**Kick-off: sound-powered microrobot for the teaching laboratory**

Our customer is a university teaching laboratory that runs classes on microrobots. It wants a tiny rotorcraft that flies on sound alone, with nothing electric aboard, so that students can watch sound become spin and spin become lift. Students will lose and crush some, so we plan for 50 a year. This is a premium product: performance comes before unit cost. The laboratory has no means of assembling parts this small.

The customer already owns the ground station:

- Its ultrasonic array works at 40 kHz. It holds about 350 Pa rms at the focus steadily, and 750 Pa in short bursts.
- The focus covers a craft up to 6.5 mm across. The usable field ends about 12 mm above the take-off surface.
- Its camera follows spin up to 15,000 rpm.
- For guided flights it has a straight, upright wire, 0.03 mm in diameter. Students present the craft by micromanipulator, up to 0.1 mm off line and 4 degrees askew.

What we need:

- Mass no more than 0.25 mg.
- A steady hover within the array's steady level, and lift of at least twice the weight in a burst.
- Free flight from rest on a flat surface, without a launcher, and guided flight on the wire with the same craft. On the wire it may lean no more than 3 degrees.
- A suitable take-off and landing surface, which we supply. Allow for a landing up to 3 mm from the starting point.
- It must survive a fall from the top of the field when the sound stops.

Use is indoors, in still, dry air at room temperature. Processes and suppliers are open.

The designer's answer:

The limit of 0.25 mg is a weight of 2.5 µN, and everything has to come out of that. Nothing electric may go aboard, so the sound itself must push. At 40 kHz the wavelength is 343/40 = 8.6 mm, longer than the whole craft, so I can't rely on the craft catching a beam like a sail. A Helmholtz resonator suits this scale. The air in a short neck bounces on the air in a cavity, leaves as a jet and returns from all sides, and the difference is a steady thrust.

**Where to put the jets**

I estimate 1.6 µN from each jet at 290 Pa rms. Three of them pointed downward would give 4.8 µN and lift the craft with no blades at all. That is the simpler flier, but the class needs a rotor, and spin also keeps a free craft upright. So the jets blow level and tangentially, and pitched blades make the lift. Three arms are the fewest that give the same inertia about every level axis.

The next choice is the jets' radius. At the blade tips, with the craft filling its 6.5 mm limit, the resonators would sit at 2.9 mm. Their torque would be 3 × 1.6 × 2.9 = 13.9 nN m, but at hovering speed the drag of three 0.7 mm balls out there takes about 10, leaving under 4. At 1.1 mm the torque is 3 × 1.6 × 1.1 = 5.3 nN m and the balls take about 0.9, leaving 4.4. The inner position wins, and leaves the fast outer air to the blades.

The blades run from the resonators to a radius of 2.86 mm, so the craft sweeps about 5.7 mm. Chord is 0.45 mm and pitch 25 degrees, with the raised edge leading. At 6,900 rpm, or 723 rad/s, the three blades outside the shells need a mean lift coefficient of about 0.7 to carry 1.9 µN. That is believable for a steep flat plate, but it is an estimate to be tested.

**Tuning a cavity smaller than a pinhead**

The cavity is 0.67 mm across and 0.70 mm high. The neck has a bore of 0.16 mm and is 0.085 mm long from cavity to mouth. The plain resonator formula reads high at this size, because a viscous layer of 0.011 mm clings to the bore and adds to the moving air's mass. With that, the warm layer in the cavity and the end corrections, I get 39.3 kHz. The resonance is broad, with a quality factor of about 6 by estimate, so 0.7 kHz off the array's note costs little.

The bore matters most: at 0.14 mm the same sum gives 35.6 kHz. An error of 0.002 mm moves it by less than 0.4 kHz. Inside, the bore is rounded into the cavity at 0.06 mm. The mouth's inner edge stays sharp to shed the jet. Each shell must be airtight except at its neck, so there can be no second drain hole.

The shell wall is 0.015 mm. At 0.03 mm the three shells would gain about 90 µg, and the craft would break its mass limit.

**The frame and the wire**

A single star of arms at mid-height would be the lightest frame. But its one hub, 0.045 mm thick, would let the craft lean nearly 30 degrees on the wire. I use two stars with their middle planes 0.71 mm apart, which hold each resonator at both poles. Each hub has a guide bore of 0.06 mm, and the outer ends of the two bores lie 0.72 mm apart. The lean is then 0.03/0.72, or 2.4 degrees.

The wire enters through the hollow stub under the lower hub. The stub's 0.30 mm bore catches a wire up to 0.13 mm aside, and a 90-degree cone leads it to the lower guide bore. A second funnel, 0.18 mm wide at 120 degrees, sits under the upper hub and accepts a wire 5 degrees askew.

The arms are 0.035 mm thick and taper in width from 0.16 to 0.12 mm. Two struts of 0.04 mm tie each pair together, at radii of 0.2 and 0.7 mm; the outer one clears the shell by 0.03 mm. Strength in flight is no issue. At 13,000 rpm a resonator with its blade pulls outward with about 110 µN. Over two arm ends of 0.12 × 0.035 mm that is 0.013 MPa. Fingers and tweezers are the real load.

The stub is 0.36 mm across and holds the pads under the resonators 0.13 mm clear of the surface. The craft can lean about 7.5 degrees toward an arm before a pad touches, and from there it falls back upright: its centre of mass, near 0.57 mm, would pass the stub's rim only at about 17.5 degrees. It spins up on that rim and needs no launcher.

**Blades that weigh almost nothing**

A plain plate 0.025 mm thick would weigh about 20 µg a blade outside the shell. I keep that thickness only where it stiffens: a rim 0.07 mm wide, widened to 0.10 mm along the trailing edge, two slanted ribs and a thin spar. Between them the skin is 0.007 mm. That brings the three blades to about 41 µg by estimate. The root stays solid until it is about 0.1 mm outside the shell, where the bending is greatest.

**Making fifty a year**

The customer can't assemble at this scale, so the craft is one piece. Moulding can't release a closed cavity, and fifty a year wouldn't repay a tool. An ordinary resin printer holds walls of 0.6 mm. Around this cavity such a wall makes each shell weigh about 3.9 mg, fifteen times the limit for the whole craft. That leaves two-photon printing in clear yellow photopolymer, which I take to hold about 0.002 mm. It is slow and dear, and I accept that for a premium product.

It prints upright from the stub. The pads under the resonators begin at 0.13 mm and the lower arms only at 0.1475 mm, so the pads need thin break-off supports. After printing, each cavity is flushed through its neck until no resin remains, because a trapped drop would detune it. Then the craft is dried slowly, cured under ultraviolet light and freed from its supports. It is weighed, and its necks, pitch and bores are checked under a microscope. There is no wiring and no repair: a damaged flier is replaced.

The landing surface is a bought disc of black filter glass, 8 mm across and 0.2 mm thick. It is flat and bare, so nothing stands in the rotor's way. The stub stays fully on it up to 3.8 mm from the centre. It has no hole for the wire, so it serves free flights only.

**Check against the brief**

- Mass, 0.25 mg: met. I specify 184 µg; adding up the features gives about 191 µg, 4% more, so I size the lift for 1.9 µN.
- Width, 6.5 mm: met, at about 5.7 mm.
- Nothing electric aboard, and no assembly: met.
- Hover within 350 Pa: to be tested. I calculate 290 Pa at 6,900 rpm.
- Burst lift of twice the weight, below 15,000 rpm: to be tested. I calculate 640 Pa for 13,000 rpm. Lift grows with speed squared, so it reaches (13,000/6,900)² = 3.55 times the weight.
- Free take-off, and free and guided flight up to 12 mm: to be tested. Nothing holds the craft down, so it leaves as it passes hovering speed, well short of full spin.
- Threading at 0.1 mm and 4 degrees: met by geometry, at 0.13 mm and 5 degrees.
- Lean on the wire, 3 degrees: met, at 2.4 degrees.
- Take-off and landing surface, with landings 3 mm aside: for free flight the disc has room, at 3.8 mm. Whether the craft stays within that is to be tested, as is the disc's effect on the sound field. For guided flight it is missed: the disc can't be threaded on the wire, and a pierced one is still to be added.
- Fall from 12 mm: to be tested. It arrives at no more than 0.49 m/s, but on very thin skins.
- Cost: not costed.

Two weak spots remain. Uneven jets may make the bores roll round the wire and slow a guided climb. And the whole design depends on access to a two-photon printer, whose settings for this piece still have to be proved.

design.py (build123d, millimetres) builds the pieces and their assembly, and ends with product, the parts list, where each made piece names the folder of its shop programs. Its other words: bodies: what moves as one, the first standing still; joints: a tree, each at 0 in the pose drawn; holds_by: the pair that keeps a setting, or hand, or load; order: each copy with the way it comes from, and how far; show: about six seconds of the product at work; comes_out: pulls right out; prop: only held or worked on; yearly: how many are made in a year; spec: the ratings, loads, sizes and flows of such a product; balances: it walks, flies, swims or balances.

FILE: design.py
import math

from build123d import *


# Rotor. In an arm's own frame x runs outward and the jet blows toward +y.
ARMS = 3
ARM_ANGLE = 196  # first arm, from +x
RESONATOR_R = 1.1  # hub axis to the centre of a resonator
RESONATOR_Z = 0.52
TIP_R = 2.86

# Helmholtz resonator
SHELL_D = 0.7
SHELL_H = 0.73
WALL = 0.015
PAD_D = 0.15
PAD_SPAN = 0.78  # over the pads at both poles
PAD_ROUND = 0.015
PAD_BLEND = 0.02
NECK_D = 0.24
NECK_BORE = 0.16
NECK_L = 0.085  # from the cavity to the mouth; it sets the tuning
THROAT_R = 0.06  # rounds the bore into the cavity
NECK_BLEND = 0.015
LIP_R = 0.005

# Frame: two three-armed stars, held apart by struts
STAR_PITCH = 0.71  # between the stars' middle planes
ARM_T = 0.035
ARM_ROOT_W = 0.16
ARM_END_W = 0.12
ARM_BLEND = 0.08  # into the hub
HUB_D = 0.5
HUB_T = 0.045
STRUT_D = 0.04
STRUT_RADII = (0.2, 0.7)
STRUT_BLEND = 0.015
STUB_D = 0.36
STUB_BORE = 0.3

# For guided flights it is threaded on the station's 0.03 wire. The funnels catch the wire 0.13 aside and 5 degrees askew.
GUIDE_BORE = 0.06
GUIDE_LAND = 0.01  # straight length of the lower bore
STUB_FUNNEL = 90  # degrees, from the stub's bore to the lower guide bore
HUB_FUNNEL = 120  # degrees, under the upper hub
HUB_FUNNEL_D = 0.18

# Blade. In its own frame x runs from the resonator's axis to the tip, and the leading edge lies at -y.
CHORD = 0.45
PITCH = 25
CONING = 1.5
BLADE_RISE = 0.275  # mid-chord above the resonator's centre
ROOT_BACK = 0.1  # the leading edge sweeps in to the pole
TIP_CUT = (0.35, 0.17)  # trailing corner, along the span and the chord
TIP_ROUNDS = (0.2, 0.1)  # trailing and leading side
RIM_W = 0.07
TRAILING_W = 0.1  # the rim is wider along the trailing edge
RIM_T = 0.025
SKIN_T = 0.007
ROOT_L = 0.33  # solid up to here
RIB_W = 0.035
RIBS = ((0.5, 0.82), (1.03, 0.88))  # where each meets the leading and the trailing edge
SPAR_W = 0.02
SPAR_BACK = 0.15  # from the leading edge

# The dark mirror on which it stands, spins up and lands
PLATE_D = 8  # takes a landing 3.8 aside
PLATE_T = 0.2
GLASS = 0.0025  # grams a cubic millimetre

# Flight
CLIMB = 12
HOVER = 7
FLIER_GRAMS = 184e-6

BLADE_L = TIP_R - RESONATOR_R
STAR_LEVELS = (RESONATOR_Z - STAR_PITCH / 2, RESONATOR_Z + STAR_PITCH / 2)
STUB_H = STAR_LEVELS[0] - HUB_T / 2
FUNNEL_Z = STUB_H + HUB_T - GUIDE_LAND - (STUB_BORE - GUIDE_BORE) / 2 / math.tan(math.radians(STUB_FUNNEL / 2))
CAVITY_D = SHELL_D - 2 * WALL
CAVITY_H = SHELL_H - 2 * WALL
MOUTH = CAVITY_D / 2 + NECK_L
PLATE_GRAMS = GLASS * math.pi / 4 * PLATE_D**2 * PLATE_T
NECK_PLANE = Plane(origin=(0, 0, 0), x_dir=(0, 0, -1), z_dir=(0, 1, 0))

# Drive: the station's 40 kHz sound rings the three resonators, and each blows a steady jet from its neck.
# Hover, calculated: 290 Pa rms gives 1.6 uN a jet and 5.4 nN m, so 6,900 rpm and lift equal to the weight, 1.9 uN.
# Full drive, calculated: 640 Pa rms gives 15 nN m, enough for 13,000 rpm and a lift of 3.6 times the weight.
# Nothing holds the flier down, so it leaves the plate as it passes its hovering speed.
ARRAY_HZ = 40e3
SOUND_SPEED = 343e3  # mm a second
VISCOUS_LAYER = 0.011  # of air at 40 kHz
THERMAL_LAYER = 0.013
GAMMA = 1.4  # air's ratio of specific heats


def tuned_hz(bore=NECK_BORE, length=NECK_L):
    """A resonator's frequency, 39.3 kHz. The viscous layer adds to the air's mass in the neck, and the thermal layer softens the cavity."""
    volume = math.pi / 6 * CAVITY_D**2 * CAVITY_H * (1 + 3 * (GAMMA - 1) * THERMAL_LAYER / CAVITY_D)
    along_wall = length + (CAVITY_D - math.sqrt(CAVITY_D**2 - bore**2)) / 2
    # Both open ends add to the neck's length, and the rounded throat takes from it
    plug = (along_wall + 0.75 * bore - 0.2 * THROAT_R) * (1 + 2 * VISCOUS_LAYER / bore)
    return SOUND_SPEED / (2 * math.pi) * math.sqrt(math.pi / 4 * bore**2 / (volume * plug))


def half_oval(width, height):
    """Half the upright section of a resonator."""
    with BuildSketch(Plane.XZ) as section:
        Ellipse(width / 2, height / 2)
        split(bisect_by=Plane.YZ)
    return section.sketch


def resonator():
    """Outside of one resonator about its centre: shell, neck and a pad at each pole."""
    with BuildPart() as body:
        revolve(half_oval(SHELL_D, SHELL_H), Axis.Z)
        with BuildSketch(NECK_PLANE):
            Circle(NECK_D / 2)
        extrude(amount=MOUTH)
        fillet(body.edges(Select.NEW), NECK_BLEND)
        fillet(body.faces().sort_by(Axis.Y)[-1].edges(), LIP_R)
        Cylinder(PAD_D / 2, PAD_SPAN)
        fillet(body.edges(Select.NEW), PAD_BLEND)
        fillet(body.faces().filter_by(Plane.XY).edges(), PAD_ROUND)
    return body.part


def air():
    """The cavity is the resonator's spring, and the air in its one straight bore the mass. The mouth's edge stays sharp to shed the jet."""
    with BuildPart() as room:
        # The cavity's neck half, and its back half
        for side in (0, 180):
            revolve(half_oval(CAVITY_D, CAVITY_H).rotate(Axis.Z, side), Axis.Z, 180)
        with BuildSketch(NECK_PLANE):
            Circle(NECK_BORE / 2)
        extrude(amount=MOUTH)
        fillet(room.edges(Select.NEW), THROAT_R)
    return room.part


def blade():
    """One blade, lying flat: a thin skin in a thicker rim, with a spar and two slanted ribs."""
    edge = CHORD / 2
    with BuildPart() as plate:
        with BuildSketch() as plan:
            Polygon((-ROOT_BACK, edge), (-ROOT_BACK, -PAD_D / 2), (0, -edge), (BLADE_L, -edge),
                    (BLADE_L, edge - TIP_CUT[1]), (BLADE_L - TIP_CUT[0], edge), align=None)
            fillet(plan.vertices().group_by(Axis.X)[-1].sort_by(Axis.Y)[-1], TIP_ROUNDS[0])
            fillet(plan.vertices().group_by(Axis.X)[-1].sort_by(Axis.Y)[0], TIP_ROUNDS[1])
        extrude(amount=RIM_T / 2, both=True)
        # Six panels, sunk from above and from below
        with BuildSketch(Plane.XY.offset(SKIN_T / 2), Plane.XY.offset(-SKIN_T / 2 - RIM_T)):
            add(plan.sketch)
            offset(amount=-RIM_W, kind=Kind.INTERSECTION)
            Rectangle(2 * ROOT_L, CHORD, mode=Mode.SUBTRACT)
            with Locations((0, edge - TRAILING_W / 2)):
                Rectangle(2 * BLADE_L, TRAILING_W, mode=Mode.SUBTRACT)
            with Locations((0, SPAR_BACK - edge)):
                Rectangle(2 * BLADE_L, SPAR_W, mode=Mode.SUBTRACT)
            for leading, trailing in RIBS:
                SlotCenterPoint(((leading + trailing) / 2, 0), (trailing, edge), RIB_W, mode=Mode.SUBTRACT)
        extrude(amount=RIM_T, mode=Mode.SUBTRACT)
    return plate.part


def star():
    """Plan of a hub with its three tapered arms."""
    with BuildSketch() as plan:
        Circle(HUB_D / 2)
        with PolarLocations(0, ARMS):
            Polygon((0, -ARM_ROOT_W / 2), (RESONATOR_R, -ARM_END_W / 2), (RESONATOR_R, ARM_END_W / 2), (0, ARM_ROOT_W / 2), align=None)
        fillet(plan.vertices().sort_by_distance((0, 0, 0))[:2 * ARMS], ARM_BLEND)
    return plan.sketch


def make_flier():
    """The whole robot is one print."""
    with BuildPart() as flier:
        # Lower and upper star, each thickened at the hub
        for level in STAR_LEVELS:
            extrude(Plane.XY.offset(level) * star(), amount=ARM_T / 2, both=True)
            with Locations((0, 0, level)):
                Cylinder(HUB_D / 2, HUB_T)
        # Two struts in each arm, blended in at both ends
        with BuildSketch(Plane.XY.offset(STAR_LEVELS[0])):
            for radius in STRUT_RADII:
                with PolarLocations(radius, ARMS):
                    Circle(STRUT_D / 2)
        extrude(amount=STAR_PITCH)
        fillet(flier.edges(Select.NEW).filter_by(GeomType.CIRCLE), STRUT_BLEND)
        # Stub, on whose rim it spins up and lands
        with BuildSketch():
            Circle(STUB_D / 2)
        extrude(amount=STUB_H)
        # Resonators and blades: the jets turn it clockwise from above, raised edge first
        with Locations((0, 0, RESONATOR_Z)), PolarLocations(RESONATOR_R, ARMS):
            add(resonator())
            with Locations(Pos(0, 0, BLADE_RISE) * Rot(0, -CONING, 0) * Rot(-PITCH, 0, 0)):
                add(blade())
            add(air(), mode=Mode.SUBTRACT)
        # The stub is hollow, and its bore narrows to the lower guide bore
        with BuildSketch():
            Circle(STUB_BORE / 2)
        extrude(amount=FUNNEL_Z, mode=Mode.SUBTRACT)
        with Locations(Plane.XY.offset(FUNNEL_Z).reverse()):
            CounterSinkHole(GUIDE_BORE / 2, STUB_BORE / 2, STUB_H + HUB_T, counter_sink_angle=STUB_FUNNEL)
        # Upper guide bore, with its funnel from below
        with Locations(Plane.XY.offset(STAR_LEVELS[1] - HUB_T / 2).reverse()):
            CounterSinkHole(GUIDE_BORE / 2, HUB_FUNNEL_D / 2, HUB_T, counter_sink_angle=HUB_FUNNEL)
    return flier.part


def make_mirror_plate():
    """Flat and bare, so that nothing stands in the rotor's way wherever it comes down."""
    with BuildPart() as plate:
        with BuildSketch():
            Circle(PLATE_D / 2)
        extrude(amount=PLATE_T)
    return plate.part


if __name__ == "__main__":
    flier, mirror_plate = make_flier(), make_mirror_plate()
    assembly = Compound(children=[
        Location((0, 0, 0)) * mirror_plate,  # Mirror plate-1
        Location((0, 0, PLATE_T), (0, 0, ARM_ANGLE)) * flier,  # Flier-1
    ])

# Nothing aboard is electric. The phased array, its drivers, the tracking camera and the wire for guided flights
# are a station of their own
product = {
    "name": "Acoustic rotor microflier",
    "yearly": 50,
    "pieces": {
        "Flier": {"folder": "flier", "material": "resin", "finish": "translucent #c3c840 plastic"},
        "Mirror plate": {"bought": f"black filter glass disc {PLATE_D} x {PLATE_T}", "material": "glass",
                         "finish": "#24272c plastic", "grams": PLATE_GRAMS, "prop": True},
    },
    "bodies": {"station": ["Mirror plate-1"], "flier": ["Flier-1"]},
    # flight.turn is the endless spin, flight.slide the climb. Nothing guides them: the flier stands free on its stub,
    # and in the air its spin keeps it upright. Its sideways travel with the sound's focus has no joint
    "joints": [
        {"name": "flight", "type": "turn-slide", "on": "station", "moves": "flier", "at": [0, 0, PLATE_T + RESONATOR_Z], "axis": [0, 0, 1],
         "range": [0, CLIMB], "comes_out": True, "holds_by": "load"},
    ],
    "balances": True,
    "order": [{"put": ["Mirror plate-1"]}, {"put": ["Flier-1"], "from": [0, 0, 1], "travel": 2}],
    "show": [
        {"move": {"flight.turn": -360}, "seconds": 1.2, "steady": True},
        {"move": {"flight.turn": -1440, "flight.slide": HOVER}, "seconds": 1.5, "steady": True},
        {"move": {"flight.turn": -1980}, "seconds": 1.5, "steady": True},
        {"move": {"flight.turn": -2430, "flight.slide": 0}, "seconds": 1.5, "steady": True},
        {"move": {"flight.turn": -2520}, "seconds": 0.6},
    ],
    "spec": {"grams": FLIER_GRAMS},
}
